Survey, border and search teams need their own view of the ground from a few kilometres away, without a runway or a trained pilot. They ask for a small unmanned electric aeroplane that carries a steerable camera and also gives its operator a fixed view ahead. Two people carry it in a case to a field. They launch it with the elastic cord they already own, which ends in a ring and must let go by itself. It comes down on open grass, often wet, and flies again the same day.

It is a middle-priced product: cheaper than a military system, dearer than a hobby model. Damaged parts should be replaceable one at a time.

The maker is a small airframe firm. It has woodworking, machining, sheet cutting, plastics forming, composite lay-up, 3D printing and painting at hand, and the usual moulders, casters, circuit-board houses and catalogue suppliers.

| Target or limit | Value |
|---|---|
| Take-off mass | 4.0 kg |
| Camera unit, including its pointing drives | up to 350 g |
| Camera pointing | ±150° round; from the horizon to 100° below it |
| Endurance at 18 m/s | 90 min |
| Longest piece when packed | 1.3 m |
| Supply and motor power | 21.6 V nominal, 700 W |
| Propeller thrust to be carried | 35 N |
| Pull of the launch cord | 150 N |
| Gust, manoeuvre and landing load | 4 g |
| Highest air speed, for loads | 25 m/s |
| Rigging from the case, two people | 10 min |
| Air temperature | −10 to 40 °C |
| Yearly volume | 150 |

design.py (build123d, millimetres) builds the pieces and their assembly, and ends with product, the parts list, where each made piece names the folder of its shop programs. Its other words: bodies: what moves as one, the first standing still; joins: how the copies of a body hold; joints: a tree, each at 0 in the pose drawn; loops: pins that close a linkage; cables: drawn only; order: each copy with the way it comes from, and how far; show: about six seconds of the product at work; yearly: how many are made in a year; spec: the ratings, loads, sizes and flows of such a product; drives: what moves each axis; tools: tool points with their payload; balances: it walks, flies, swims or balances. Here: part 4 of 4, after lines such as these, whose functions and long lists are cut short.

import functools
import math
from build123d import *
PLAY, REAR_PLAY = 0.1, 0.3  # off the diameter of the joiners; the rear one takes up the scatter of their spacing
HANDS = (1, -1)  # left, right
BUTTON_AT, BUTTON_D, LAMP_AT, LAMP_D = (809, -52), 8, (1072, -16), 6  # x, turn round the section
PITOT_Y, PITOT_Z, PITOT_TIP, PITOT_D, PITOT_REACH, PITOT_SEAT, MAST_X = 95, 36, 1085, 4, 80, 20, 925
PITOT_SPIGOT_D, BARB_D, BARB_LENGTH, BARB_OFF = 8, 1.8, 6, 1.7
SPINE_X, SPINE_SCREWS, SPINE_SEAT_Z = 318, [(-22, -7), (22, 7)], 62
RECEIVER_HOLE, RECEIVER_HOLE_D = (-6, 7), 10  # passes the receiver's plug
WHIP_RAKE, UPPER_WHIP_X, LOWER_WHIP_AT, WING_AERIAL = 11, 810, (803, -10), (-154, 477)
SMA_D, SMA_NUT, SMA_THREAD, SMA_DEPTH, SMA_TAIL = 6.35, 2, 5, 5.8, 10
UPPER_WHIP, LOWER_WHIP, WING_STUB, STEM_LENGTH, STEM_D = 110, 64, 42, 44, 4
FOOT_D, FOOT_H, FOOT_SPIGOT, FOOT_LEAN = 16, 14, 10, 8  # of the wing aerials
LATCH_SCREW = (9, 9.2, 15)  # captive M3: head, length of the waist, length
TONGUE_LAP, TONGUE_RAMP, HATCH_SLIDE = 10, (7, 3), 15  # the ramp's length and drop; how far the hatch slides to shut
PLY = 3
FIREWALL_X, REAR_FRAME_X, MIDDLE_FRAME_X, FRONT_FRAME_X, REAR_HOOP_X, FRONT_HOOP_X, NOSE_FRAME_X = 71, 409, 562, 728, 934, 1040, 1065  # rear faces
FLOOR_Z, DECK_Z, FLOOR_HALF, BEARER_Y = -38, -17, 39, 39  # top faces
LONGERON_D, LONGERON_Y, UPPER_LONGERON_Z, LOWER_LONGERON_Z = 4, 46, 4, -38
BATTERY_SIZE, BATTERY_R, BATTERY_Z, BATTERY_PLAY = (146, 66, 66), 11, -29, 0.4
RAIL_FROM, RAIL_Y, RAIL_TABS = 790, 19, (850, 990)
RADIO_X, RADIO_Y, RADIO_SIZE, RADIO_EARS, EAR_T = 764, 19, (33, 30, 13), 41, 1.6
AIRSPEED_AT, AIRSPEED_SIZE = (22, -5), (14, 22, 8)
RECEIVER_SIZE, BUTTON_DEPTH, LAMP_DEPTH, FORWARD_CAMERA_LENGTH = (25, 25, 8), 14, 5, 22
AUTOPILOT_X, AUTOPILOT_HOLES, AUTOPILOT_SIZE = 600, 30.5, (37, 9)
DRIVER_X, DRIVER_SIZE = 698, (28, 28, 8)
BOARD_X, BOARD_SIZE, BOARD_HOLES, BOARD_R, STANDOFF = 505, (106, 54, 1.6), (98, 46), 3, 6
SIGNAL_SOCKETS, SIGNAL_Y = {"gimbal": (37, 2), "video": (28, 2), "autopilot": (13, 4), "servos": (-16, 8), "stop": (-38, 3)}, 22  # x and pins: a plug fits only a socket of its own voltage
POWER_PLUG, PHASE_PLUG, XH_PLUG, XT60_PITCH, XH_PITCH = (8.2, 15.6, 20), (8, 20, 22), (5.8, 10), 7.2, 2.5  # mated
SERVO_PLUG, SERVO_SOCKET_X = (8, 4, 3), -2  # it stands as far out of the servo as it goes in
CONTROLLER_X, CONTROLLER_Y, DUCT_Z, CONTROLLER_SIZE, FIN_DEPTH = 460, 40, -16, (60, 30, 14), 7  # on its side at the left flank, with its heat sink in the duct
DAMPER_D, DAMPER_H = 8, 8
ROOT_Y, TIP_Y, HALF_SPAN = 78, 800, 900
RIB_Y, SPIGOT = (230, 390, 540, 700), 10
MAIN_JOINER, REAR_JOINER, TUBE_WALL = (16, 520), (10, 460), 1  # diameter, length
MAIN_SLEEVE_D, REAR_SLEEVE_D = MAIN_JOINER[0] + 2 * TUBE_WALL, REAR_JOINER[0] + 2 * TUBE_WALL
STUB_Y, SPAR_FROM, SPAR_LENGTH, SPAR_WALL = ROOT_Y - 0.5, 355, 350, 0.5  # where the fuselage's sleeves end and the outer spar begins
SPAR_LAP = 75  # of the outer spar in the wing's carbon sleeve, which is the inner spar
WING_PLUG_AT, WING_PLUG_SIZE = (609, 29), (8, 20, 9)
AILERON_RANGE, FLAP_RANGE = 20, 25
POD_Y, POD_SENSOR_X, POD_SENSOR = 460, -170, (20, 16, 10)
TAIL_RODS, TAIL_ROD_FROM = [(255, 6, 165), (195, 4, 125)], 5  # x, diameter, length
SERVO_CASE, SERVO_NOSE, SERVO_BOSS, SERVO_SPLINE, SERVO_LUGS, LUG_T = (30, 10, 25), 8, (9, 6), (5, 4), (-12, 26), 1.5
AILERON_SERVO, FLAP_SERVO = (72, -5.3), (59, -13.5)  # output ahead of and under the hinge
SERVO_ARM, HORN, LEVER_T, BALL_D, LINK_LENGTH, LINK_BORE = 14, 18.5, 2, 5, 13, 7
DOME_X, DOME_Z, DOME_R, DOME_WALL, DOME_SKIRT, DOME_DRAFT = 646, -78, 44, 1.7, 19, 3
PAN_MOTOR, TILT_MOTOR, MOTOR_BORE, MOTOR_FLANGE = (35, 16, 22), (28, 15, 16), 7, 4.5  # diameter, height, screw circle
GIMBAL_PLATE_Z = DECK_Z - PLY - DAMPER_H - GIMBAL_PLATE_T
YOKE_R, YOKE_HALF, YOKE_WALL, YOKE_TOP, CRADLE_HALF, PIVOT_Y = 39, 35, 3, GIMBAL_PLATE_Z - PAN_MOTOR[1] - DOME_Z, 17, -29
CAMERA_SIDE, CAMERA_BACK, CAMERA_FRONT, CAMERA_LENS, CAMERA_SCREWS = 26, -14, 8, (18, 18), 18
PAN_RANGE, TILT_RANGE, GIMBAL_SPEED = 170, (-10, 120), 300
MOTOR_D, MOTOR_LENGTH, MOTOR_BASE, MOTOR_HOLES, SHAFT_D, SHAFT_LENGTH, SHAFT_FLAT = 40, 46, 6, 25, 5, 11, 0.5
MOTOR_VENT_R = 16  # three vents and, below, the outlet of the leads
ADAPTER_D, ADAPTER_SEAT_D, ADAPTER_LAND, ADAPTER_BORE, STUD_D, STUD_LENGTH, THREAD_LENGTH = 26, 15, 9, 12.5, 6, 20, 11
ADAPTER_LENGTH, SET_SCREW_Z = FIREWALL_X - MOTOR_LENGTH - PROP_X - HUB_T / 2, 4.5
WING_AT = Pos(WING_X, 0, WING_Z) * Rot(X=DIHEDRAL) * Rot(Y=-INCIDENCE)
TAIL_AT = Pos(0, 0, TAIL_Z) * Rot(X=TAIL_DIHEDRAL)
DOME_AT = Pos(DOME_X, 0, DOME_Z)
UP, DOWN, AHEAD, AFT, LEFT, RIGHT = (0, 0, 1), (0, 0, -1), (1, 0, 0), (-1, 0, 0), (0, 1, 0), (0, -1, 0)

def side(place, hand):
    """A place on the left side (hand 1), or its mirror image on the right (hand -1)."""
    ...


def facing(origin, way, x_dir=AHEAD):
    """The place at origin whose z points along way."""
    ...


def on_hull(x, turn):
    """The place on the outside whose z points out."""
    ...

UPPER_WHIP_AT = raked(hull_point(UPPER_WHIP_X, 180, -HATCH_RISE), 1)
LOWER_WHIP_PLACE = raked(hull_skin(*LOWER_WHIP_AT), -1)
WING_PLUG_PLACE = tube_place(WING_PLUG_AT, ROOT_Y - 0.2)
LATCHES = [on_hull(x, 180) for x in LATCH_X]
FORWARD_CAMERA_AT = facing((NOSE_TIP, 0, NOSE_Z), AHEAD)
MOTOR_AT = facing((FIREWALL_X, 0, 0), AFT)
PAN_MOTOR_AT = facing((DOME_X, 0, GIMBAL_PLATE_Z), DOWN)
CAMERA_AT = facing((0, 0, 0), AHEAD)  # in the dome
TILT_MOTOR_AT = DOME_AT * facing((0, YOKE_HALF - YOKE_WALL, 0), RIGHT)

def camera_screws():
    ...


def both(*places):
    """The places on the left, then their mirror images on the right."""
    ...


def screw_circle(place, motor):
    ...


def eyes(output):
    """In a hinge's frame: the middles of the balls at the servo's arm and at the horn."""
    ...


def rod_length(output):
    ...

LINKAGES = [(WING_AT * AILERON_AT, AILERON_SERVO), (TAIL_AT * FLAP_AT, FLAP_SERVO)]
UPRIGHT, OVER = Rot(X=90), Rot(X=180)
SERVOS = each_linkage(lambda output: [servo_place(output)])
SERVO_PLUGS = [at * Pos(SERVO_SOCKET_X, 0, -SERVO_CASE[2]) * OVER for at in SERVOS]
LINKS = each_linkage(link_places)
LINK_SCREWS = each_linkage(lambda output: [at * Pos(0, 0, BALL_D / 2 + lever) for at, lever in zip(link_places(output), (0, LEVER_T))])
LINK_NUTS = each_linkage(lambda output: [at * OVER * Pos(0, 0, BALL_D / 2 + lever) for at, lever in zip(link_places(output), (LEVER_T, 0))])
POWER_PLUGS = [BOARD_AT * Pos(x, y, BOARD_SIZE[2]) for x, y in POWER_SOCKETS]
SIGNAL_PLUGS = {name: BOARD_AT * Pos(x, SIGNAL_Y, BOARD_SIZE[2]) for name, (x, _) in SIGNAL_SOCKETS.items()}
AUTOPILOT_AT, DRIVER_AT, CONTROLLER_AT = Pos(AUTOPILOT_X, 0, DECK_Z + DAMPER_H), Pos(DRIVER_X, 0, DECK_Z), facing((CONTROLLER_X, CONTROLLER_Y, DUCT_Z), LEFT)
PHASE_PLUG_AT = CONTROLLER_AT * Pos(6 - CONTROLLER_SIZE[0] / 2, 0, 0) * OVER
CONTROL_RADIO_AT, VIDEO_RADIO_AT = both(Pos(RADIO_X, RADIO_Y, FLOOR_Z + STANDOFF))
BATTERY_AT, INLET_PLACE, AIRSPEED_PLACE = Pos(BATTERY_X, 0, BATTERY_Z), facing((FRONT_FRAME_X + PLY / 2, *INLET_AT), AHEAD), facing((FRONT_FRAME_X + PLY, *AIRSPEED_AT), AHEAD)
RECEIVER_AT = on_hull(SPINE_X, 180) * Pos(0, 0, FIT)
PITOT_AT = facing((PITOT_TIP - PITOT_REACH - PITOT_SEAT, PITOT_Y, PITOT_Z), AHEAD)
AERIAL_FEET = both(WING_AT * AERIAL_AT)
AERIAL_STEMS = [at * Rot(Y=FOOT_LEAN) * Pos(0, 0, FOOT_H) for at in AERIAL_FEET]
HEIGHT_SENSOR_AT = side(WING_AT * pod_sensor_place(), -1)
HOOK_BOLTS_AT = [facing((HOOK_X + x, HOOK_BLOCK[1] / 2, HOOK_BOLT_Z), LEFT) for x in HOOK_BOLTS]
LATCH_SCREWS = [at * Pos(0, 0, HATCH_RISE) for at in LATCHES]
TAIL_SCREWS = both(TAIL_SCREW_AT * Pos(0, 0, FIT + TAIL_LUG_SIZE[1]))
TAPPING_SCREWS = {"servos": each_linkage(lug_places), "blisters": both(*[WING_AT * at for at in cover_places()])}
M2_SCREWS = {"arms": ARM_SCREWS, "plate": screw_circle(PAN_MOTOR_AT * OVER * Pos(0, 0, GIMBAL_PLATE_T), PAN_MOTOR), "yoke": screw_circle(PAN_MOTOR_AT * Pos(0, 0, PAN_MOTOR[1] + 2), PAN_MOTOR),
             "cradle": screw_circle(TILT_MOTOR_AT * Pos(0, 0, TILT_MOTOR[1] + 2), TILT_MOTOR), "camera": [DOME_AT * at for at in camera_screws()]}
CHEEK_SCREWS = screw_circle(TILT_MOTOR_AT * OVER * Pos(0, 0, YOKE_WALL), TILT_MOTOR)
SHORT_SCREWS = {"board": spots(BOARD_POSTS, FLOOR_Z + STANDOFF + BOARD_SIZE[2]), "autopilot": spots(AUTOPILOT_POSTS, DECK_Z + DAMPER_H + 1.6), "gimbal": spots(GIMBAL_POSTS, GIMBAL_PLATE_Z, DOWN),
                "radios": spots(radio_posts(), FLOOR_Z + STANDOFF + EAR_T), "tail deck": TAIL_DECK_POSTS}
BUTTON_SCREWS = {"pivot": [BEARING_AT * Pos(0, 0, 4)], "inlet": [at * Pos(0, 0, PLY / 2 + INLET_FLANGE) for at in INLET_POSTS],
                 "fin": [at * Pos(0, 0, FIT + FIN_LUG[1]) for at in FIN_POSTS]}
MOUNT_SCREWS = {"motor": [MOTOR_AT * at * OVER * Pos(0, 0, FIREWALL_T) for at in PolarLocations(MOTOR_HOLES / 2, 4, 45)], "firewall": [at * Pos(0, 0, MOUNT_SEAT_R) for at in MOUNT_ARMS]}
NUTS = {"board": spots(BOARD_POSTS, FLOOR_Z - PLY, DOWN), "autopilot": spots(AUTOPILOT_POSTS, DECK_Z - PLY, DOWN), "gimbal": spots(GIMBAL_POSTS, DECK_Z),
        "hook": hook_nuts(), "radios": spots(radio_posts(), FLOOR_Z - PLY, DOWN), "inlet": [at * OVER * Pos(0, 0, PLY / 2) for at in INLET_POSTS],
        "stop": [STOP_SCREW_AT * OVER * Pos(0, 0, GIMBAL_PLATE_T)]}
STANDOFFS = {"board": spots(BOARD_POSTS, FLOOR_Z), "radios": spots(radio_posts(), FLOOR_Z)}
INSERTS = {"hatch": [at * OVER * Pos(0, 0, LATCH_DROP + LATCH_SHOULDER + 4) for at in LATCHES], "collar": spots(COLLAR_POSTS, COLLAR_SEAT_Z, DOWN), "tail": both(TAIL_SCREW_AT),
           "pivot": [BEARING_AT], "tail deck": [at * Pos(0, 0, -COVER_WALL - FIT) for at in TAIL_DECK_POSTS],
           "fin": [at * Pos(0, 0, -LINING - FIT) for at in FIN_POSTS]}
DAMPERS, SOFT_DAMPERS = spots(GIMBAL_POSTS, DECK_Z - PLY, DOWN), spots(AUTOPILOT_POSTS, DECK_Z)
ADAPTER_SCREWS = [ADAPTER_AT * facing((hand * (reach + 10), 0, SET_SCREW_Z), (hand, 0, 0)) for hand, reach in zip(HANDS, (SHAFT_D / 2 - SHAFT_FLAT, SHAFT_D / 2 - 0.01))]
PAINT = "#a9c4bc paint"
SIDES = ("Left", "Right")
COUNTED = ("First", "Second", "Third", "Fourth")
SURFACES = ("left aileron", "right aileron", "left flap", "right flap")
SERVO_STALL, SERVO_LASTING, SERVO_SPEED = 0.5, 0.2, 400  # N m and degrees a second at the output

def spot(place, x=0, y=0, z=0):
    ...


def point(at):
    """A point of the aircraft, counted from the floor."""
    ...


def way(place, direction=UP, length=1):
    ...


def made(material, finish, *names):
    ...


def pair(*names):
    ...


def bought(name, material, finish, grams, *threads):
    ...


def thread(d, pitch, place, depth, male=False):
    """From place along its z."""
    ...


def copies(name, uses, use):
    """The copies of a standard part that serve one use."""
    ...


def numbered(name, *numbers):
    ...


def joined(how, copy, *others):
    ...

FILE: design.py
def put(what, place=Location(), direction=UP, travel=30):
    """A step of the assembly: what comes from that direction of that place."""
    return {"put": [what] if isinstance(what, str) else what, "from": way(place, direction), "travel": travel}


def come(what, direction, travel=30):
    return put(what, Location(), direction, travel)

def driven_in(names, places, travel=25):
    """One step for each screw, nut or insert, along its own axis."""
    return [put(name, place, UP, travel) for name, place in zip(names, places)]


def fasten(name, uses, use, travel=25):
    return driven_in(copies(name, uses, use), uses[use], travel)


def group(name, first, *rest):
    return {"group": name, "steps": [{"put": [first] if isinstance(first, str) else first}, *rest]}


def gimbal_motor(name, size, grams):
    rated = f"gimbal motor {size[0]} x {size[1]}, 12 V, hollow shaft, with magnetic encoder"
    holes = lambda place: [thread(2, 0.4, at, 4) for at in screw_circle(place, size)]
    return {f"{name} stator": bought(rated, "aluminium", "black plastic", 0.6 * grams, *holes(Location())), f"{name} rotor": bought(rated, "steel", "black plastic", 0.4 * grams, *holes(Pos(0, 0, size[1]) * OVER))}


def whip(name, grams):
    return bought(name, "TPU", "#2b2f30 plastic", grams, thread(SMA_D, 0.706, Location(), SMA_DEPTH))


def carbon(d, length, wall=TUBE_WALL, note="", play=0):
    """A tube with play is bought ground to its size."""
    name = f"carbon fibre tube {d - play:g} x {d - 2 * wall:g} x {length:g}" + ", ground to h9" * bool(play) + note
    return bought(name, "carbon fibre", "black plastic", round(math.pi / 4 * ((d - play) ** 2 - (d - 2 * wall) ** 2) * length * 1.5e-3, 1))


def damper(rate):
    name = f"silicone gel mount 8 x 8 M3, {rate} N/mm, stud 6 mm and tapped hole"
    return bought(name, "silicone", "black rubber", 1.2, thread(3, 0.5, OVER, 6, True), thread(3, 0.5, Pos(0, 0, DAMPER_H) * OVER, 4))


def signal_connector(name):
    pins = SIGNAL_SOCKETS[name][1]
    return bought(f"XH board socket with its keyed plug, {pins} pins, 3 A each", "PA6", "white plastic", round(0.2 * pins, 1))


MOTOR = "brushless outrunner motor 40 x 46, 470 KV, 25 V 700 W, shaft 5"
SERVO = "thin wing servo 30 x 10 x 31, metal gears, 6 V 1.5 A, 0.5 N m, with socket"
PIECES = {
    **made("ABS", PAINT, *pair("shell", "upper skin", "lower skin"), "Hatch"),
    **made("PA12", PAINT, *pair("fairing", "tip", "aileron", "blister", "tail panel", "flap"), "Nose cap", "Fin", "Pitot mast", "Wing pod", "Dome collar", "Aerial foot", "Tail deck"),
    **made("PA12", "#2f3c3e paint", "Spine fitting", "Yoke", "Cradle"),
    **made("PA12", "light grey plastic", *pair("root rib", "shroud", "servo frame", "inner nose strip", "outer nose strip"), "Rear hatch rib", "Front hatch rib", "Hatch tongue", "Latch block",
           "Rear latch block", "Nose spine", "Tail spine", "Front keel", "Rear keel", "Fin seat", "Tail seat", "Firewall ring", "Screw bush", "Air duct"),
    **made("plywood", "plywood", "Rear frame", "Middle frame", "Front frame", "Nose frame", "Battery tray", "Gimbal deck", "Equipment shelf", "Wing bearer", "First rib", "Second rib", "Third rib",
           "Fourth rib", "Rear hoop", "Front hoop", "Battery rail"),
    **made("foam", "white plastic", *[f"{name} web" for name in COUNTED]),  # rigid closed-cell sheet
    **made("phenolic laminate", "#6b4a2b plastic", "Gimbal plate", "Main sleeve", "Rear sleeve", "Rear wing sleeve"),
    **made("phenolic laminate", "#d2b52a plastic", "Aileron horn", "Flap horn"),
    **made("fabric", "#8c9a8a plastic", "Aileron hinge", "Flap hinge"),
    **made("aluminium 6061-T6", "#8a927c anodised aluminium", "Tow hook"),
    **made("PC", "clear", "Dome"),
    **made("FR4", "green plastic", "Power board"),
    "Propeller adapter": {**made("aluminium 6061-T6", "#1f6fd0 anodised aluminium", "Propeller adapter")["Propeller adapter"], "threads": [
        thread(STUD_D, 1, Pos(0, 0, ADAPTER_LENGTH + STUD_LENGTH - THREAD_LENGTH), THREAD_LENGTH, True),
        *[thread(3, 0.5, facing((0, 0, SET_SCREW_Z), (hand, 0, 0)) * Pos(0, 0, SHAFT_D / 2), (ADAPTER_D - SHAFT_D) / 2) for hand in HANDS]]},
    **made("aluminium 6061-T6", "aluminium", "Joiner plug", "Firewall"),
    "Main joiner": carbon(*MAIN_JOINER, note=", cross-drilled", play=PLAY),  # the tubes are bought with their holes, as carbon isn't cut here
    "Main wing sleeve": carbon(MAIN_SLEEVE_D, SPAR_FROM + SPAR_LAP - ROOT_Y, note=", bore H9, cross-drilled"),
    "Rear joiner": carbon(*REAR_JOINER, play=REAR_PLAY),
    "Outer spar": carbon(MAIN_JOINER[0], SPAR_LENGTH, SPAR_WALL, play=PLAY),
    "Upper longeron": carbon(LONGERON_D, FRONT_HOOP_X + PLY - REAR_FRAME_X),
    "Lower longeron": carbon(LONGERON_D, FRONT_FRAME_X + PLY - REAR_FRAME_X),
    **{f"{name} tail rod": bought(f"carbon fibre rod {d} x {length}", "carbon fibre", "black plastic", round(math.pi / 4 * d * d * length * 1.5e-3, 1))
       for name, (_, d, length) in zip(("Front", "Rear"), TAIL_RODS)},
    **{f"{name} hatch seal": bought("soft self-adhesive foam tape 6 x 4.5, 3 kPa at a quarter", "foam", "#33403e plastic", grams) for name, grams in (("Left", 1.5), ("Right", 1.5), ("Rear", 0.2), ("Front", 0.2))},
    "Vent screen": {**bought("blackened stainless wire gauze 42 x 22, wire 0.2", "stainless steel 304", "blackened steel", 0.8), "flexible": True},
    "Motor stator": bought(MOTOR, "steel", "aluminium", 105, *[thread(3, 0.5, at, MOTOR_BASE) for at in PolarLocations(MOTOR_HOLES / 2, 4, 45)]),
    "Motor bell": bought(MOTOR, "steel", "#e2ebe8 paint", 75),
    "Propeller": bought("pusher propeller 12 x 6, bore 6", "PA6-GF30", "#2b3436 plastic", 23),
    "Servo case": bought(SERVO, "aluminium", "black plastic", 21),
    "Servo output": bought(SERVO, "steel", "brass", 1, thread(2, 0.4, Pos(0, 0, SERVO_BOSS[1] + SERVO_SPLINE[1]) * OVER, 5)),
    "Servo plug": bought("keyed servo plug, 3 pins, 3 A", "PA6", "black plastic", 0.3),
    "Servo arm": bought("servo arm 14, splined 25T", "aluminium", "aluminium", 0.8),
    "Link ball": bought("ball link M2", "brass", "brass", 0.3),
    "Link socket": bought("ball link M2", "PA6", "#8c9a8a plastic", 0.3, thread(2, 0.4, facing((LINK_LENGTH, 0, 0), AFT), LINK_BORE)),
    **gimbal_motor("Pan", PAN_MOTOR, 50),
    **gimbal_motor("Tilt", TILT_MOTOR, 32),
    "Camera": bought("camera module 26 x 26, 12 V 2 W, with lens and inertial sensor", "aluminium", "black plastic", 38, *[thread(2, 0.4, CAMERA_AT.inverse() * at * OVER * Pos(0, 0, 2), 4) for at in camera_screws()]),
    "Forward camera": bought("bullet camera 14 x 22, 12 V 0.6 W", "aluminium", "#2b3436 plastic", 7),
    "Battery": bought("lithium-ion battery 6S3P of 21700 cells, 21.6 V 15 Ah 45 A, with protection, fuse and thermistor", "steel", "#2456a6 plastic", 1350),
    "Battery strap": bought("hook-and-loop strap 20 x 160", "fabric", "black fabric", 3),
    "Pull loop": bought("webbing loop 16 x 100", "fabric", "red fabric", 1.5),
    "Battery socket": bought("XT90 panel socket with flange, 90 A", "PA6", "yellow plastic", 8),
    "Battery plug": bought("XT90-S anti-spark plug, 90 A", "PA6", "yellow plastic", 8),
    "Power connector": bought("XT60 board socket with its plug, 60 A", "PA6", "yellow plastic", 7),
    "Phase connector": bought("MR60 socket with its keyed plug, 3 poles, 60 A", "PA6", "yellow plastic", 6),
    **{f"{kind} connector": signal_connector(name) for kind, name in (("Rail", "gimbal"), ("Autopilot", "autopilot"), ("Servo", "servos"), ("Stop", "stop"))},
    "Wing socket": bought("keyed wing socket, 6 pins and 1 coaxial contact, 5 A", "PA6", "green plastic", 1.5),
    "Wing plug": bought("keyed wing plug, 6 pins and 1 coaxial contact, 5 A", "PA6", "green plastic", 2),
    "Motor controller": bought("brushless speed controller 6S 60 A, with brake, low-voltage cut and heat sink", "aluminium", "#b02a24 plastic", 50),
    "Autopilot": bought("autopilot 5 V 2 W, with inertial sensors, barometer and two servo rails", "FR4", "black plastic", 20),
    "Gimbal driver": bought("two-axis gimbal driver 12 V 1.5 A", "FR4", "#2456a6 plastic", 9),
    "Control radio": bought("control radio 900 MHz, 5 V 2 W, with diversity inputs", "aluminium", "aluminium", 18),
    "Video radio": bought("video radio 2.4 GHz, 12 V 4 W, two inputs", "aluminium", "aluminium", 22),
    "Airspeed sensor": bought("differential pressure sensor 5 V", "FR4", "grey plastic", 3),
    "Satellite receiver": bought("satellite receiver with compass, 5 V", "FR4", "#c9b99a plastic", 12),
    "Height sensor": bought("laser range finder 5 V, 12 m", "ABS", "#c9a877 plastic", 4),
    "Lamp": bought("panel LED 6, 5 V 20 mA", "PC", "#55625f plastic", 1),
    "Arming button": bought("latching panel push button 8, 36 V 0.5 A", "brass", "#55625f plastic", 3),
    "Pitot tube": bought("pitot-static tube 4 x 100, with hub and two barbs", "aluminium", "#7d8582 anodised aluminium", 5),
    "Aerial base": bought("SMA bulkhead socket", "brass", "#2b2f30 plastic", 3, thread(SMA_D, 0.706, Pos(0, 0, SMA_NUT), SMA_THREAD, True)),
    "Aerial stem": bought("rigid SMA extension 67", "brass", "#c9a877 plastic", 4, thread(SMA_D, 0.706, Pos(0, 0, STEM_LENGTH), SMA_THREAD, True)),
    "Upper whip": whip("whip aerial 900 MHz, SMA", 7),
    "Lower whip": whip("whip aerial 2.4 GHz, SMA", 5),
    "Wing aerial": whip("stub aerial 900 MHz, SMA", 4),
    "Standoff": bought("male-female hexagon standoff M3 x 6 + 6, 5.5 across flats, brass", "brass", "brass", 1.4, thread(3, 0.5, OVER, 6, True), thread(3, 0.5, Pos(0, 0, STANDOFF) * OVER, 4.5)),
    "Damper": damper(4.5),  # a gimbal of 350 g bounces at 36 Hz, the one fitted at 52 Hz; the propeller turns at 100 Hz and more
    "Soft damper": damper(0.5),  # the autopilot bounces at 50 Hz
    "Latch screw": bought("captive flanged screw M3 x 15", "stainless steel 304", "stainless steel", 1.2, thread(3, 0.5, OVER * Pos(0, 0, LATCH_SCREW[1]), LATCH_SCREW[2] - LATCH_SCREW[1], True)),
    "Retainer": {**bought("nylon retaining washer M3", "PA6", "white plastic", 0.02), "flexible": True},
    **{name: {"bought": size} for name, size in {
        "Bearing inner ring": "BEARING 623", "Bearing outer ring": "BEARING 623", "Aileron pushrod": f"ROD M2x{rod_length(AILERON_SERVO)}", "Flap pushrod": f"ROD M2x{rod_length(FLAP_SERVO)}",
        "Propeller washer": "ISO7089 M6", "Propeller nut": "ISO7040 M6", "Tapping screw": "TAPPING 2.2x6.5", "Spine screw": "TAPPING 2.2x19", "Pan screw": "ISO7045 M2x5", "Cheek screw": "ISO7045 M2x6", "Link screw": "ISO7045 M2x10",
        "Link nut": "ISO4032 M2", "Short screw": "ISO7380 M3x5", "Button screw": "ISO7380 M3x8", "Collar screw": "ISO4762 M3x10", "Hook bolt": "ISO4762 M3x16", "Wing screw": "ISO7380 M4x20",
        "Mount screw": "ISO7380 M3x10", "Stop screw": "ISO4762 M3x10", "Adapter screw": "ISO4026 M3x10", "Tail screw": "ISO7380 M3x6", "Nut": "ISO4032 M3", "Insert": "INSERT M3x4"}.items()},
}

BODIES = {
    "airframe": ["Left shell-1"],
    "propeller": ["Motor bell-1", "Propeller adapter-1", "Propeller-1", "Propeller washer-1", "Propeller nut-1", *numbered("Adapter screw", 1, 2)],
    "yoke": ["Pan rotor-1", "Yoke-1", "Tilt stator-1", "Bearing outer ring-1", *copies("Pan screw", M2_SCREWS, "yoke"), *numbered("Cheek screw", 1, 2, 3, 4)],
    "camera": ["Tilt rotor-1", "Cradle-1", "Camera-1", "Bearing inner ring-1", *copies("Pan screw", M2_SCREWS, "cradle"), *copies("Pan screw", M2_SCREWS, "camera"),
               *copies("Button screw", BUTTON_SCREWS, "pivot"), *copies("Insert", INSERTS, "pivot")],
}
JOINTS = [
    {"name": "propeller", "type": "hinge", "on": "airframe", "moves": "propeller", "at": point(spot(MOTOR_AT, z=MOTOR_LENGTH / 2)), "axis": AHEAD},
    {"name": "pan", "type": "hinge", "on": "airframe", "moves": "yoke", "at": point(spot(PAN_MOTOR_AT, z=PAN_MOTOR[1] / 2)), "axis": UP, "range": [-PAN_RANGE, PAN_RANGE]},
    {"name": "tilt", "type": "hinge", "on": "yoke", "moves": "camera", "at": point(spot(DOME_AT)), "axis": LEFT, "range": list(TILT_RANGE)},
]
DRIVES = [
    {"joint": "propeller", "by": ["Motor stator-1", "Motor bell-1"], "rated": 0.5, "peak": 0.75, "speed": 63600},
    {"joint": "pan", "by": ["Pan stator-1", "Pan rotor-1"], "rated": 0.06, "peak": 0.08, "speed": GIMBAL_SPEED},
    {"joint": "tilt", "by": ["Tilt stator-1", "Tilt rotor-1"], "rated": 0.03, "peak": 0.05, "speed": GIMBAL_SPEED},
]
LOOPS, SHELLS, HATCH_SEALS = [], ["Left shell-1", "Right shell-1"], [f"{name} hatch seal-1" for name in (*SIDES, "Rear", "Front")]
BOARD_SOCKETS = [*numbered("Power connector", 1, 2), *numbered("Rail connector", 1, 2), "Autopilot connector-1", "Servo connector-1", "Stop connector-1"]
# Glue is epoxy unless a line says otherwise. Threads in metal are locked with a weak thread locker, which has no join of its own
JOINS = [
    *joined("glue", *SHELLS),
    *[[name, shell, "glue"] for shell in SHELLS for name in (
        "Nose cap-1", "Nose spine-1", "Tail spine-1", "Front keel-1", "Rear keel-1", "Fin seat-1", "Tail seat-1", "Firewall ring-1", "Rear frame-1", "Middle frame-1", "Front frame-1",
        "Rear hoop-1", "Main sleeve-1", "Rear sleeve-1")],  # an epoxy fillet also ties the square edges of front hoop and nose frame to the tapering shells
    *joined("glue", "Gimbal deck-1", "Middle frame-1", "Front frame-1", "Wing bearer-1", "Wing bearer-2"),
    *joined("glue", "Equipment shelf-1", "Rear frame-1", "Middle frame-1"),
    *joined("glue", "Battery tray-1", "Front frame-1", "Rear hoop-1", "Front hoop-1", "Front keel-1", "Battery rail-1", "Battery rail-2"),
    *joined("glue", "Nose frame-1", "Battery rail-1", "Battery rail-2"),
    ["Latch block-1", "Front frame-1", "glue"], ["Rear latch block-1", "Rear frame-1", "glue"],
    *joined("glue", "Hatch-1", "Rear hatch rib-1", "Front hatch rib-1", "Hatch tongue-1", *HATCH_SEALS),
    *joined("glue", "Left shell-1", "Pitot mast-1", "Vent screen-1", "Air duct-1"),
    ["Pitot tube-1", "Pitot mast-1", "glue"], ["Wing pod-1", "Right lower skin-1", "glue"],
    ["Aerial base-1", "Hatch tongue-1", "glue"], ["Aerial base-2", "Front keel-1", "glue"], ["Bearing outer ring-1", "Yoke-1", "glue"],
    ["Main joiner-1", "Main wing sleeve-1", "glue"], ["Rear joiner-1", "Rear wing sleeve-1", "glue"],  # both joiners stay in the left wing, so the right wing's screw always meets its thread
    # On double-sided tape, which peels off for a change
    ["Gimbal driver-1", "Gimbal deck-1", "glue"], ["Airspeed sensor-1", "Front frame-1", "glue"], ["Satellite receiver-1", "Left shell-1", "glue"],
    # Bedded in silicone, which seals them and is cut for a change
    *joined("glue", "Right shell-1", "Lamp-1", "Arming button-1"), ["Forward camera-1", "Nose cap-1", "glue"], ["Height sensor-1", "Wing pod-1", "glue"], ["Dome-1", "Dome collar-1", "glue"],
    *joined("solder", "Power board-1", *BOARD_SOCKETS), ["Phase connector-1", "Motor controller-1", "solder"],  # only the sockets are soldered; each is drawn as one with its plug
    ["Battery strap-1", "Rear hoop-1", "glue"],  # its two halves close by hook and loop, and are drawn as one
    ["Pull loop-1", "Battery-1", "glue"],  # its tails run on under the shrink film
    ["Motor controller-1", "Air duct-1", "snap"],
    # Held by their sprung contacts and pulled by hand
    ["Battery plug-1", "Battery socket-1", "press"], *[[f"Servo plug-{n}", f"Servo case-{n}", "press"] for n in (1, 2, 3, 4)],
    # The inserts are knurled and melted in
    *[[insert, host, "press"] for insert, host in zip(numbered("Insert", *range(1, 16)), (
        "Rear latch block-1", "Latch block-1", "Rear keel-1", "Rear keel-1", "Front keel-1", "Front keel-1", "Tail deck-1", "Tail deck-1", "Cradle-1", *["Tail seat-1"] * 4, *["Fin seat-1"] * 2))],
]
# ABS grows with heat and carbon doesn't: each longeron and spar is bonded at one station only, and slides in its other frames and ribs
for n, hand in enumerate(SIDES, 1):
    skins, ribs, webs = [f"{hand} upper skin-1", f"{hand} lower skin-1"], *([f"{name} {kind}-{n}" for name in COUNTED] for kind in ("rib", "web"))
    JOINS += [
        *joined("glue", f"Wing bearer-{n}", "Middle frame-1", "Front frame-1", "Main sleeve-1", "Rear sleeve-1"),
        *joined("glue", "Front frame-1", f"Upper longeron-{n}", f"Lower longeron-{n}"),
        *joined("glue", f"{hand} fairing-1", f"{hand} shell-1", "Main sleeve-1", "Rear sleeve-1", f"Wing socket-{n}"),
        *joined("glue", *skins),
        *[[name, cover, "glue"] for cover in skins for name in (*ribs, *webs, *[f"{hand} {part}-1" for part in ("root rib", "tip", "shroud", "servo frame", "inner nose strip", "outer nose strip")])],
        *joined("glue", f"Main wing sleeve-{n}", ribs[0], f"Outer spar-{n}", f"Screw bush-{n}"),
        [f"Rear wing sleeve-{n}", f"{hand} root rib-1", "glue"],
        *joined("glue", f"Aerial foot-{n}", *skins, f"Aerial stem-{n}"),
        *joined("glue", f"{hand} tail panel-1", f"Front tail rod-{n}", f"Rear tail rod-{n}"),
        [f"Screw bush-{n}", skins[1], "glue"], [f"Wing plug-{n}", f"{hand} root rib-1", "glue"], [f"Joiner plug-{n}", "Main joiner-1", "glue"],
    ]


def linkage(k):
    """Bodies, joints and joins of control surface k; gives the steps that fit its servo's arm and those that link it."""
    name, hand, (hinge, output), n = SURFACES[k], HANDS[k % 2], LINKAGES[k // 2], k % 2 + 1
    kind, throw, fixed = (("Aileron", AILERON_RANGE, "shroud"), ("Flap", FLAP_RANGE, "tail panel"))[k // 2]
    surface, lever, tape, rod = f"{name.capitalize()}-1", f"{kind} horn-{n}", f"{kind} hinge-{n}", f"{kind} pushrod-{n}"
    balls, sockets, screws, nuts = (numbered(part, 2 * k + 1, 2 * k + 2) for part in ("Link ball", "Link socket", "Link screw", "Link nut"))
    case, shaft, arm, arm_screw = f"Servo case-{k + 1}", f"Servo output-{k + 1}", f"Servo arm-{k + 1}", copies("Pan screw", M2_SCREWS, "arms")[k]
    lock_nuts, place, (arm_eye, horn_eye) = numbered("Link nut", *[len(LINK_NUTS) + 2 * k + end for end in (1, 2)]), side(hinge, hand), eyes(output)
    axis = way(place, RIGHT)  # positive: trailing edge down
    BODIES.update({name: [surface, lever, balls[1], screws[1], nuts[1]], f"{name} arm": [shaft, arm, arm_screw, balls[0], screws[0], nuts[0]], f"{name} rod": [rod, *lock_nuts, *sockets]})
    JOINTS.extend([
        {"name": name, "type": "hinge", "on": "airframe", "moves": name, "at": point(spot(place)), "axis": axis, "range": [-throw, throw], "flexes": tape},
        {"name": f"{name} servo", "type": "hinge", "on": "airframe", "moves": f"{name} arm", "at": point(spot(SERVOS[k], z=SERVO_BOSS[1] / 2)), "axis": axis},
        {"name": f"{name} link", "type": "hinge", "on": f"{name} arm", "moves": f"{name} rod", "at": point(spot(place, *arm_eye)), "axis": axis}])
    LOOPS.append({"between": [f"{name} rod", name], "at": point(spot(place, *horn_eye)), "axis": axis})
    DRIVES.append({"joint": name, "by": [case, shaft], "rated": round(SERVO_LASTING * HORN / SERVO_ARM, 2), "peak": round(SERVO_STALL * HORN / SERVO_ARM, 2), "speed": round(SERVO_SPEED * SERVO_ARM / HORN)})
    JOINS.extend([*joined("glue", tape, surface, f"{SIDES[k % 2]} {fixed}-1"), [lever, surface, "glue"], [arm, shaft, "press"]])  # the arm sits on a spline under its screw
    ends = LINKS[2 * k:2 * k + 2]
    return {
        "servo": [{"put": [case, shaft]}, put(f"Servo plug-{k + 1}", SERVO_PLUGS[k], UP, 8)],
        "arm": [put(arm, SERVOS[k], UP, 8), put(arm_screw, SERVOS[k], UP, 8)],
        "hinge": [put(tape, place, AFT, 10), group(name, surface, put(lever, place, DOWN)), put(f"@{name}", place, AFT, 60)],
        "link": [group(f"{name} rod", rod, *[put(nut, at, AFT, 10) for nut, at in zip(lock_nuts, ends)],
                       *[put([ball, socket], at, AFT, 10) for ball, socket, at in zip(balls, sockets, ends)]), put(f"@{name} rod", place, DOWN),
                 *driven_in(screws, LINK_SCREWS[2 * k:], 12), *driven_in(nuts, LINK_NUTS[2 * k:], 4)],
        "lugs": driven_in(copies("Tapping screw", TAPPING_SCREWS, "servos")[2 * k:2 * k + 2], TAPPING_SCREWS["servos"][2 * k:], 10)}


FITTING = [linkage(k) for k in range(len(SURFACES))]


def wing_steps(k):
    hand, n, place, out, fit = SIDES[k], k + 1, both(WING_AT)[k], (0, HANDS[k], 0), FITTING[k]
    inward = (0, -HANDS[k], 0)
    joiners = [group("joiner", "Main joiner-1", come("Joiner plug-1", LEFT), come("Joiner plug-2", RIGHT)), come("@joiner", inward, 200), come("Wing screw-1", DOWN), come("Rear joiner-1", inward, 160)]
    extra = joiners if hand == "Left" else [group("pod", "Wing pod-1", put("Height sensor-1", place, DOWN)), put("@pod", place, DOWN)]
    return group(
        f"{hand} wing", f"{hand} lower skin-1",
        group(f"{hand} spar", f"Main wing sleeve-{n}", come(f"{hand} root rib-1", inward), come(f"First rib-{n}", out, 220), come(f"Second rib-{n}", out, 60), come(f"Outer spar-{n}", out, 90),
              come(f"Third rib-{n}", out, 180), come(f"Fourth rib-{n}", out), come(f"Rear wing sleeve-{n}", inward, 170), come(f"Wing plug-{n}", inward)),
        put(f"@{hand} spar", place), put([f"{name} web-{n}" for name in COUNTED], place, UP, 40),
        *[put(f"{hand} {name}-1", place) for name in ("inner nose strip", "outer nose strip", "servo frame", "shroud", "tip", "upper skin")],
        come(f"Screw bush-{n}", DOWN), put(f"Aerial foot-{n}", AERIAL_FEET[k], UP, 40), put(f"Aerial stem-{n}", AERIAL_STEMS[k]), put(f"Wing aerial-{n}", AERIAL_STEMS[k]),
        *fit["hinge"], {"group": f"{hand} wing servo", "steps": fit["servo"] + fit["arm"]}, put(f"@{hand} wing servo", place, DOWN), *fit["lugs"], *fit["link"],
        put(f"{hand} blister-1", place, DOWN), *driven_in(copies("Tapping screw", TAPPING_SCREWS, "blisters")[2 * k:2 * k + 2], TAPPING_SCREWS["blisters"][2 * k:]), *extra)


def tail_servo_steps(k):
    """The servo goes up into the tail deck, then outboard until its output stands through the side."""
    fit = FITTING[2 + k]
    return [{"group": f"{SIDES[k]} tail servo", "steps": fit["servo"]}, {"put": [f"@{SIDES[k]} tail servo"], "path": [way(SERVOS[2 + k], DOWN, 10), [0, 0, -40]]}, *fit["lugs"]]


def tail_steps(k):
    hand, n, place, fit = SIDES[k], k + 1, both(TAIL_AT)[k], FITTING[2 + k]
    return [*fit["arm"], group(f"{hand} tail", f"{hand} tail panel-1", put([f"Front tail rod-{n}", f"Rear tail rod-{n}"], place, (0, -HANDS[k], 0), 160), *fit["hinge"]),
            put(f"@{hand} tail", place, (0, HANDS[k], 0), 70), put(f"Tail screw-{n}", TAIL_SCREWS[k]), *fit["link"]]


ORDER = [
    {"put": ["Left shell-1"]}, come(["Vent screen-1", "Air duct-1"], RIGHT, 70),
    group("skeleton", "Gimbal deck-1", come("Wing bearer-1", LEFT), come("Wing bearer-2", RIGHT), come("Middle frame-1", AFT), come("Front frame-1", AHEAD), come("Equipment shelf-1", AFT),
          come("Rear frame-1", AFT), come("Battery socket-1", AHEAD), *fasten("Button screw", BUTTON_SCREWS, "inlet"), *fasten("Nut", NUTS, "inlet"), come(["Main sleeve-1", "Rear sleeve-1"], LEFT, 170),
          come("Battery tray-1", AHEAD), come(numbered("Battery rail", 1, 2), UP), come("Rear hoop-1", AHEAD, 160), come("Front hoop-1", AHEAD, 40), come("Nose frame-1", UP),
          come(numbered("Upper longeron", 1, 2), AFT, 700), come(numbered("Lower longeron", 1, 2), AFT, 400), *fasten("Standoff", STANDOFFS, "board"), *fasten("Standoff", STANDOFFS, "radios"),
          *driven_in(numbered("Soft damper", 1, 2, 3, 4), SOFT_DAMPERS), *driven_in(numbered("Damper", 1, 2, 3, 4), DAMPERS),
          *fasten("Nut", NUTS, "board"), *fasten("Nut", NUTS, "radios"), *fasten("Nut", NUTS, "autopilot"), *fasten("Nut", NUTS, "gimbal"),
          group("rear latch", "Rear latch block-1", fasten("Insert", INSERTS, "hatch")[0]), come("@rear latch", AHEAD), group("front latch", "Latch block-1", fasten("Insert", INSERTS, "hatch")[1]),
          come("@front latch", AFT), come("Tail spine-1", UP), come("Nose spine-1", UP), come("Rear keel-1", DOWN, 12), come("Front keel-1", DOWN),
          *fasten("Insert", INSERTS, "collar"), come("Tow hook-1", DOWN), *fasten("Nut", NUTS, "hook"), *driven_in(numbered("Hook bolt", 1, 2), HOOK_BOLTS_AT)),
    come("@skeleton", RIGHT, 160),  # the sleeves locate it in the first shell, and the second shell on it
    come("Firewall ring-1", RIGHT, 60), group("tail seat", "Tail seat-1", *fasten("Insert", INSERTS, "tail deck")), come("@tail seat", RIGHT, 100), group("fin seat", "Fin seat-1", *fasten("Insert", INSERTS, "fin")), come("@fin seat", RIGHT), come("Nose cap-1", RIGHT, 50),
    come("Right shell-1", RIGHT, 100),
    come("Left fairing-1", LEFT, 40), come("Right fairing-1", RIGHT, 40), come("Wing socket-1", LEFT), come("Wing socket-2", RIGHT),
    come("Fin-1", DOWN), *fasten("Button screw", BUTTON_SCREWS, "fin"), come("Pitot mast-1", LEFT), come("Pitot tube-1", AHEAD), come("Forward camera-1", AHEAD), put("Lamp-1", on_hull(*LAMP_AT)), put("Arming button-1", on_hull(*BUTTON_AT)),
    put("Aerial base-2", LOWER_WHIP_PLACE), put("Lower whip-1", LOWER_WHIP_PLACE), come("Satellite receiver-1", UP), come("Spine fitting-1", UP), come(numbered("Spine screw", 1, 2), UP),
    group("motor", ["Motor stator-1", "Motor bell-1"], come("Firewall-1", AHEAD), *fasten("Mount screw", MOUNT_SCREWS, "motor")), come("@motor", AFT, 40), *fasten("Mount screw", MOUNT_SCREWS, "firewall"),
    group("tail deck", "Tail deck-1", *fasten("Insert", INSERTS, "tail"), *tail_servo_steps(0), *tail_servo_steps(1)), come("@tail deck", UP, 60), *fasten("Short screw", SHORT_SCREWS, "tail deck"),
    group("controller", "Motor controller-1", come("Phase connector-1", RIGHT)), {"put": ["@controller"], "path": [[0, -CONTROLLER_Y, 0], [20, 0, 0], [0, 0, 130]]},
    group("board", "Power board-1", come(BOARD_SOCKETS, UP)), come("@board", UP, 130), *fasten("Short screw", SHORT_SCREWS, "board", 130),
    {"put": ["Gimbal driver-1"], "path": [[0, 0, 20], [-60, 0, 0], [0, 0, 110]]},
    come(["Autopilot-1", "Control radio-1", "Video radio-1"], UP, 130), *fasten("Short screw", SHORT_SCREWS, "autopilot", 130), *fasten("Short screw", SHORT_SCREWS, "radios", 130),
    {"put": ["Airspeed sensor-1"], "path": [[15, 0, 0], [0, 0, 110]]},
    group("gimbal", "Yoke-1", come(["Pan stator-1", "Pan rotor-1"], UP), *fasten("Pan screw", M2_SCREWS, "yoke", 50),
          group("gimbal plate", "Gimbal plate-1", come("Stop screw-1", UP), *fasten("Nut", NUTS, "stop")), come("@gimbal plate", UP), *fasten("Pan screw", M2_SCREWS, "plate"),
          come(["Bearing inner ring-1", "Bearing outer ring-1"], RIGHT),
          group("cradle", "Cradle-1", *fasten("Insert", INSERTS, "pivot"), come(["Tilt stator-1", "Tilt rotor-1"], LEFT), *fasten("Pan screw", M2_SCREWS, "cradle", 50), come("Camera-1", AHEAD),
                *fasten("Pan screw", M2_SCREWS, "camera")),
          come("@cradle", DOWN, 40), *driven_in(numbered("Cheek screw", 1, 2, 3, 4), CHEEK_SCREWS), *fasten("Button screw", BUTTON_SCREWS, "pivot")),
    come("@gimbal", DOWN, 70), *fasten("Short screw", SHORT_SCREWS, "gimbal", 70),
    group("dome", "Dome collar-1", come("Dome-1", DOWN)), come("@dome", DOWN, 70), come(numbered("Collar screw", 1, 2, 3, 4), DOWN),
    wing_steps(0), come("@Left wing", LEFT, 360), wing_steps(1), come("@Right wing", RIGHT, 210), come("Wing screw-2", DOWN),
    *tail_steps(0), *tail_steps(1),
    come("Propeller adapter-1", AFT), *driven_in(numbered("Adapter screw", 1, 2), ADAPTER_SCREWS), come("Propeller-1", AFT), come("Propeller washer-1", AFT), come("Propeller nut-1", AFT),
    # The battery goes in after the propeller, so that no hand is at the blades of a live motor
    group("battery", "Battery-1", come("Pull loop-1", AFT)), {"put": ["@battery"], "path": [[REAR_HOOP_X - 1 - NOSE_FRAME_X, 0, 0], [0, 0, 12], [-10, 0, 0], [0, 0, 130]]},
    {"put": ["Battery strap-1"], "in_place": "threaded"}, {"put": ["Battery plug-1"], "path": [[15, 0, 0], [0, 0, 110]]},
    group("hatch", "Hatch-1", come(["Rear hatch rib-1", "Front hatch rib-1", "Hatch tongue-1"], DOWN), *[come(seal, DOWN) for seal in HATCH_SEALS], put("Aerial base-1", UPPER_WHIP_AT),
          put("Upper whip-1", UPPER_WHIP_AT), *[put(f"Retainer-{n}", at, DOWN) for n, at in enumerate(LATCHES, 1)]),
    {"put": ["@hatch"], "path": [[-HATCH_SLIDE, 0, 0], [0, 0, 40]]}, *driven_in(numbered("Latch screw", 1, 2), LATCH_SCREWS),
]


POWER_PAIR, SERVO_LEAD, DATA_LEAD = (1.6, "red", "black"), (1.1, "brown", "red", "orange"), (0.8, "red", "black", "white")
VIDEO_LEAD, SENSE_LEAD, COAX, HOSE = (0.8, "red", "black", "yellow"), (1.2, "red", "black", "white", "yellow"), (1.8, "#c9a877"), (2.4, "white")
SERVO_SUPPLY, STOP_LEAD = (1.6, "red", "black", "orange", "black"), (1.1, "red", "black")
GIMBAL_LEAD = (0.7, "blue", "blue", "blue", "red", "black", "white")  # three phases and the encoder


def lead(kind, *points):
    """The cores of a lead, side by side through points of the airframe, or through {body: point}."""
    d, *colours = kind
    bodies, at = zip(*[next(iter(p.items())) if isinstance(p, dict) else ("airframe", p) for p in points])
    legs = [Vector(b) - Vector(a) for a, b in zip(at, at[1:])]
    ways = [(a / a.length ** 2 + b / b.length ** 2).normalized() for a, b in zip([legs[0], *legs], [*legs, legs[-1]])]
    frames = [facing(at[0], ways[0], LEFT)]
    for p, w in zip(at[1:], ways[1:]):
        frames.append(facing(p, w, Plane(frames[-1]).x_dir))
    cores = PolarLocations(d / 2 / math.sin(math.pi / len(colours)) if colours[1:] else 0, len(colours))
    return [{"d": d, "finish": f"{colour} rubber", "through": [[body, point(spot(frame * core)), way(frame)] for body, frame in zip(bodies, frames)]} for colour, core in zip(colours, cores)]


def out_of(place, x, y, z, direction, length=6):
    """The end of a cable on a unit, and the first point off it."""
    return [spot(place, x, y, z), spot(place, *(Vector(x, y, z) + Vector(direction) * length))]


def into(*end):
    return out_of(*end)[::-1]


def through(frame, y, z):
    """Square through a window of a frame, going aft."""
    return [(frame + PLY + 4, y, z), (frame - 4, y, z)]


def autopilot(y, direction):
    """A socket in the autopilot's front or rear face."""
    return AUTOPILOT_AT, direction[0] * AUTOPILOT_SIZE[0] / 2, y, 5, direction


def autopilot_top(x, y):
    return AUTOPILOT_AT, x, y, AUTOPILOT_SIZE[1], UP, 3


def radio(place, x, y):
    return place, x, y, RADIO_SIZE[2], UP, 8


def rail(name):
    return SIGNAL_PLUGS[name], 0, 0, XH_PLUG[1], UP, 3


def servo_plug(k, length):
    return SERVO_PLUGS[k], 0, 0, SERVO_PLUG[2], UP, length


def driver(y):
    return DRIVER_AT, -DRIVER_SIZE[0] / 2, y, 5, AFT, 4


def power_leads(colour, pole):
    y = pole * XT60_PITCH / 2
    battery, controller = ((place, 0, y, POWER_PLUG[2], UP, 3) for place in POWER_PLUGS)
    arch = lambda place, turns: [spot(place * Pos(13, 0, POWER_PLUG[2] + 3) * Rot(Y=turn), -13) for turn in turns]
    return [lead((4, colour), *out_of(BATTERY_AT, -BATTERY_SIZE[0] / 2, y - 20, 45, AFT, 15), (830, -22 + y, 8), *into(INLET_PLACE, 0, 5 * -pole, 27, UP, 15)),
            lead((4, colour), *out_of(INLET_PLACE, 0, 5 * -pole, -8, DOWN, 12), (670, -26 + y, 0), (610, -20 + y, 8), *arch(POWER_PLUGS[0] * Pos(0, y, 0), (90, 45)), *into(*battery)),
            lead((4, colour), *out_of(*controller), *arch(POWER_PLUGS[1] * Pos(0, y, 0) * Rot(Z=45), (45, 90)), *into(CONTROLLER_AT, 17 - y, -10, 0, DOWN, 10))]


def wing_leads(k):
    hand, wing, plug = HANDS[k], both(WING_AT)[k], both(WING_PLUG_PLACE)[k]
    on = lambda x, y, z: spot(wing, x, hand * y, z)
    socket = lambda ahead: into(plug, 0, hand * ahead, 2 - WING_PLUG_SIZE[2], DOWN, 14)
    root = lambda ahead: out_of(plug, 0, hand * ahead, WING_PLUG_SIZE[2], UP, 14)
    leads = [lead(SERVO_LEAD, *out_of(*autopilot_top(6, hand * 14)), (WING_PLUG_AT[0] - 2, hand * 22, 18), (WING_PLUG_AT[0] - 2, hand * BEARER_Y, 27), *socket(-2)),
             lead(COAX, *out_of(*radio(CONTROL_RADIO_AT, -10, -6 + 4 * hand)), (744, 8 + 4 * hand, 8), *through(FRONT_FRAME_X, 6 + 4 * hand, 19), (650, hand * 8, 18), (616, hand * 22, 24),
                  (WING_PLUG_AT[0] + 2, hand * BEARER_Y, 28), *socket(2)),
             lead(SERVO_LEAD, *root(-2), *[on(-166, y, 4) for y in RIB_Y[:3]], *into(*servo_plug(k, 11))),
             lead(COAX, *root(2), *[on(-157, y, 4) for y in RIB_Y[:2]], on(WING_AERIAL[0], WING_AERIAL[1] - 14, 2), *into(AERIAL_STEMS[k], 0, 0, -FOOT_H - 4, DOWN, 3))]
    if hand < 0:
        leads.append(lead(DATA_LEAD, *out_of(*autopilot_top(0, -9)), (WING_PLUG_AT[0] - 7, -20, 19), (WING_PLUG_AT[0] - 5, -BEARER_Y, 30), *into(plug, 2, 0, 2 - WING_PLUG_SIZE[2], DOWN, 14)))
        leads.append(lead(DATA_LEAD, *root(5), *[on(-150, y, 4) for y in RIB_Y[:2]], on(POD_SENSOR_X + 30, POD_Y - 10, 2), on(POD_SENSOR_X + 30, POD_Y, -8), on(POD_SENSOR_X + 24, POD_Y, -17),
                          *into(HEIGHT_SENSOR_AT, POD_SENSOR[0] / 2, 0, POD_SENSOR[2] - 1.6, AHEAD, 4)))
    return leads


def aft_to_the_tail(y, z):
    return [(MIDDLE_FRAME_X + 2, y + 4, z), (BOARD_X, y + 6, z + 14), *through(REAR_FRAME_X, y + 12, z + 14)]


def phase(colour, k):
    bend = [spot(PHASE_PLUG_AT * Pos(-13, 5 * k, PHASE_PLUG[2] + 3) * Rot(Y=-turn), 13) for turn in (45, 90)]
    return lead((3.5, colour), *out_of(PHASE_PLUG_AT, 0, 5 * k, PHASE_PLUG[2], UP, 3), *bend, (REAR_FRAME_X - 10, 1, DUCT_Z + 5 * k), (300, 4 * k - 10, -32), (160, 4 * k - 6, -26),
                *into(MOTOR_AT, -MOTOR_VENT_R, 4 * k, 0, DOWN, 20))


def under_the_battery(y):
    """Going forward, between the rails."""
    return [(x, y, BATTERY_Z - 5) for x in (RAIL_FROM + 12, RAIL_TABS[0], RAIL_TABS[1], FRONT_HOOP_X + 10)]


def down_the_pan_shaft(y):
    return [*out_of(*driver(2 * y)), (DOME_X + 12, y, DECK_Z + 3), (DOME_X + 1.6 * y / abs(y), 0, DECK_Z - 8), (DOME_X + 1.6 * y / abs(y), 0, GIMBAL_PLATE_Z - 1),
            {"yoke": (DOME_X + 1.6 * y / abs(y), 0, DOME_Z + YOKE_TOP - 1)}, {"yoke": (DOME_X + 1.6 * y / abs(y), 8, DOME_Z + 24)}]

# Supply rails
#   21.6 V (25.2 full), 45 A: battery, anti-spark plug (isolates everything), shunt and cut-off switch on the power board, 60 A controller; 12 AWG along the right side.
#   Three 14 AWG phases run from the controller's keyed plug to the motor: 30 A and 10600 rpm on a full battery, 38 A at peak torque.
#   The battery has its own fuse and protection; the controller cuts the motor at 19 V, well before it, so that the aircraft glides under control. Each converter has a 3 A fuse ahead of it.
#   12 V, 5 A: converter U1, to the gimbal driver (pan motor, tilt motor, their encoders, camera) and the video radio (forward camera).
#   5 V, 5 A: converter U2, to the autopilot, which feeds control radio, satellite receiver, airspeed and height sensors and lamp; the same lead carries the battery's current and voltage.
#   6 V, 5 A, twice: converters U3 and U4, each to one servo rail of the autopilot, and from there with their pulses to one aileron and one flap servo, 3 A at stall.
# The arming button latches, and works the cut-off switch without any software: out, it takes the supply off the controller; the servos stay live. In flight the controller brakes the propeller.
# The upper whip's lead and the tail servos' leads hang in loops, so that the hatch and the tail deck lift off.
LEADS = [
    *power_leads("red", -1), *power_leads("black", 1),
    phase("red", -1), phase("yellow", 0), phase("black", 1),
    lead(POWER_PAIR, *out_of(*rail("gimbal")), (550, 23, -6), (MIDDLE_FRAME_X + 4, 24, -2), (620, 25, -2), (668, 18, -6), *into(*driver(11))),
    lead(POWER_PAIR, *out_of(*rail("video")), (540, 25, 0), (MIDDLE_FRAME_X + 2, 27, 6), (680, 14, 10), *through(FRONT_FRAME_X, -2, 10)[::-1], (746, -4, 0), *into(*radio(VIDEO_RADIO_AT, -8, 11))),
    lead(SENSE_LEAD, *out_of(*rail("autopilot")), (525, 16, -7), (548, 5, -5), *into(*autopilot(3, AFT))),
    lead(SERVO_SUPPLY, *out_of(*rail("servos")), (497, 15, -6), (540, 1, 0), *into(*autopilot(-1, AFT))),
    lead(DATA_LEAD, *out_of(*autopilot(-5, AFT)), (MIDDLE_FRAME_X, 1, 6), (520, 14, 4), (494, 28, -8), *into(CONTROLLER_AT, 26, -3, 0, DOWN)),
    *[lead(SERVO_LEAD, *out_of(*autopilot(y, AFT)), *aft_to_the_tail(y, z), (350, 21 + 2 * hand, 9), (333, 17 + 5 * hand, -20), (305, 12 + 6 * hand, -42), (275, 6 + 6 * hand, -24), (250, hand * 7, -4),
           *into(*servo_plug(k, 4))) for k, hand, y, z in ((2, 1, 10, 3), (3, -1, 7, 0))],
    lead(DATA_LEAD, *out_of(*autopilot_top(-12, 6)), (MIDDLE_FRAME_X + 2, 10, 12), (BOARD_X, 12, 22), *through(REAR_FRAME_X, 12, 22), (345, 12, 24), (SPINE_X + 2, 8, 31), *into(RECEIVER_AT, *RECEIVER_HOLE, 0, DOWN, 7)),
    *wing_leads(0), *wing_leads(1),
    lead(DATA_LEAD, *out_of(*autopilot(9, AHEAD)), (680, 20, 7), *through(FRONT_FRAME_X, 20, 11)[::-1], (760, 27, 4), *into(*radio(CONTROL_RADIO_AT, 10, 10))),
    lead(DATA_LEAD, *out_of(*autopilot(5, AHEAD)), (680, 24, 14), (FRONT_FRAME_X - 2, 24, 16), *into(AIRSPEED_PLACE, AIRSPEED_SIZE[0] / 2, 0, 4, AHEAD, 7)),
    lead(STOP_LEAD, *out_of(*rail("stop")), (472, 16, -11), (495, -8, -9), (535, -42, -14), *through(MIDDLE_FRAME_X, -50, -17)[::-1], *through(FRONT_FRAME_X, -50, -17)[::-1], (790, -42, -17),
         *into(on_hull(*BUTTON_AT), 0, 0, -BUTTON_DEPTH, DOWN, 4)),
    lead(DATA_LEAD, *out_of(*autopilot(-5, AHEAD)), (680, -8, 12), *through(FRONT_FRAME_X, 1, 14)[::-1], (760, 0, -10), (780, 0, -31), *under_the_battery(-4), spot(on_hull(*LAMP_AT), -2, 0, -LAMP_DEPTH - 2),
         spot(on_hull(*LAMP_AT), 0, 0, -LAMP_DEPTH)),
    lead(DATA_LEAD, *out_of(*autopilot(0, AHEAD)), (660, -4, -2), *into(*driver(-7))),
    lead(VIDEO_LEAD, *out_of(DRIVER_AT, 6, -6, DRIVER_SIZE[2], UP, 8), (716, -7, 12), (FRONT_FRAME_X + 4, -7, 13), (754, -8, 2), *into(*radio(VIDEO_RADIO_AT, 2, 11))),
    lead(VIDEO_LEAD, *out_of(VIDEO_RADIO_AT, RADIO_SIZE[0] / 2, 12, 3, AHEAD, 2), (789, -3, -33), *under_the_battery(3), (NOSE_FRAME_X + 4, 3, -28), (NOSE_FRAME_X + 7, 1, -6),
         *into(FORWARD_CAMERA_AT, 0, 0, -FORWARD_CAMERA_LENGTH, DOWN, 3)),
    lead(COAX, *out_of(*radio(CONTROL_RADIO_AT, 10, -8)), (778, 2, 10), (805, -16, 22), (835, -10, 28), (842, 14, 32), (822, 24, 38), (805, 8, 46), *into(UPPER_WHIP_AT, 0, 0, -SMA_TAIL, DOWN, 8)),
    lead(COAX, *out_of(VIDEO_RADIO_AT, RADIO_SIZE[0] / 2, 8, 3, AHEAD, 2), (789, -9, -33), (798, -8, FLOOR_Z - 3), *into(LOWER_WHIP_PLACE, 0, 0, -SMA_TAIL, DOWN, 8)),
    lead(GIMBAL_LEAD, *out_of(*driver(7)), (DOME_X + 10, 14, DECK_Z + 3), *into(PAN_MOTOR_AT, 0, -15, 0, DOWN, 7)),
    lead(GIMBAL_LEAD, *down_the_pan_shaft(1.5), {"yoke": (DOME_X + 1.6, 22, DOME_Z + 24)}, *[{"yoke": p} for p in into(TILT_MOTOR_AT, 1.6, TILT_MOTOR[0] / 2, 2.2, LEFT, 3)]),
    lead(VIDEO_LEAD, *down_the_pan_shaft(-1.5), {"yoke": (DOME_X - 1.6, 29, DOME_Z + 24)}, {"yoke": (DOME_X - 1, 37, DOME_Z + 16)}, {"yoke": (DOME_X, 38, DOME_Z + 6)},
         {"yoke": (DOME_X, YOKE_HALF - 3, DOME_Z)}, *[{"camera": spot(DOME_AT, x, y)} for x, y in ((0, 19), (-4, 15), (-13, 15), (-19, 10), (-18, 3), (CAMERA_BACK, 1))]),
    *[lead(HOSE, *out_of(PITOT_AT, BARB_OFF * way_up, 0, -BARB_LENGTH, DOWN, 2), (968, 89, PITOT_Z + 1.3 * way_up), (MAST_X + 6, 65, PITOT_Z + 1.3 * way_up), (905, 50, 26 + 1.5 * way_up),
           (850, 46, 10.5 + 1.3 * way_up), (790, 43, 9 + 1.3 * way_up), *into(AIRSPEED_PLACE, 0, -3 * way_up, AIRSPEED_SIZE[2] + 5, UP, 6)) for way_up in HANDS],  # pitot hoses, along the longeron
]

product = {
    "name": "V-tail pusher camera aircraft",
    "yearly": 150,
    "balances": True,
    "pieces": PIECES,
    "bodies": BODIES,
    "joins": JOINS,
    "joints": JOINTS,
    "loops": LOOPS,
    "drives": DRIVES,
    "tools": [{"on": "Gimbal deck-1", "at": point(spot(DOME_AT)), "payload_kg": 0.35},  # the rated camera unit, gimbal included
              {"on": "Camera-1", "at": point(spot(DOME_AT)), "payload_kg": 0}],
    "cables": [core for cores in LEADS for core in cores],
    "order": ORDER,
    "show": [
        {"move": {"propeller": 720, "left flap": -FLAP_RANGE, "right flap": -FLAP_RANGE, "tilt": 30}, "seconds": 1.2, "steady": True},
        {"move": {"propeller": 1800, "left aileron": AILERON_RANGE, "right aileron": -AILERON_RANGE, "left flap": FLAP_RANGE, "pan": -100, "tilt": 45}, "seconds": 1.6, "steady": True},
        {"move": {"propeller": 2880, "left aileron": -AILERON_RANGE, "right aileron": AILERON_RANGE, "left flap": -FLAP_RANGE, "right flap": FLAP_RANGE, "pan": 40, "tilt": TILT_RANGE[1]},
         "seconds": 1.8, "steady": True},
        {"move": {"propeller": 3600, **dict.fromkeys(SURFACES, 0), "pan": 0, "tilt": 0}, "seconds": 1.4, "steady": True}],
    "spec": {"grams": 4000, "volts": 21.6, "watts": 700, "size": [1120, 2 * HALF_SPAN, None],
             "loads": [{"on": "Tow hook-1", "newtons": 150, "way": AHEAD}, {"on": "Motor stator-1", "newtons": 35, "way": AHEAD}]},
}
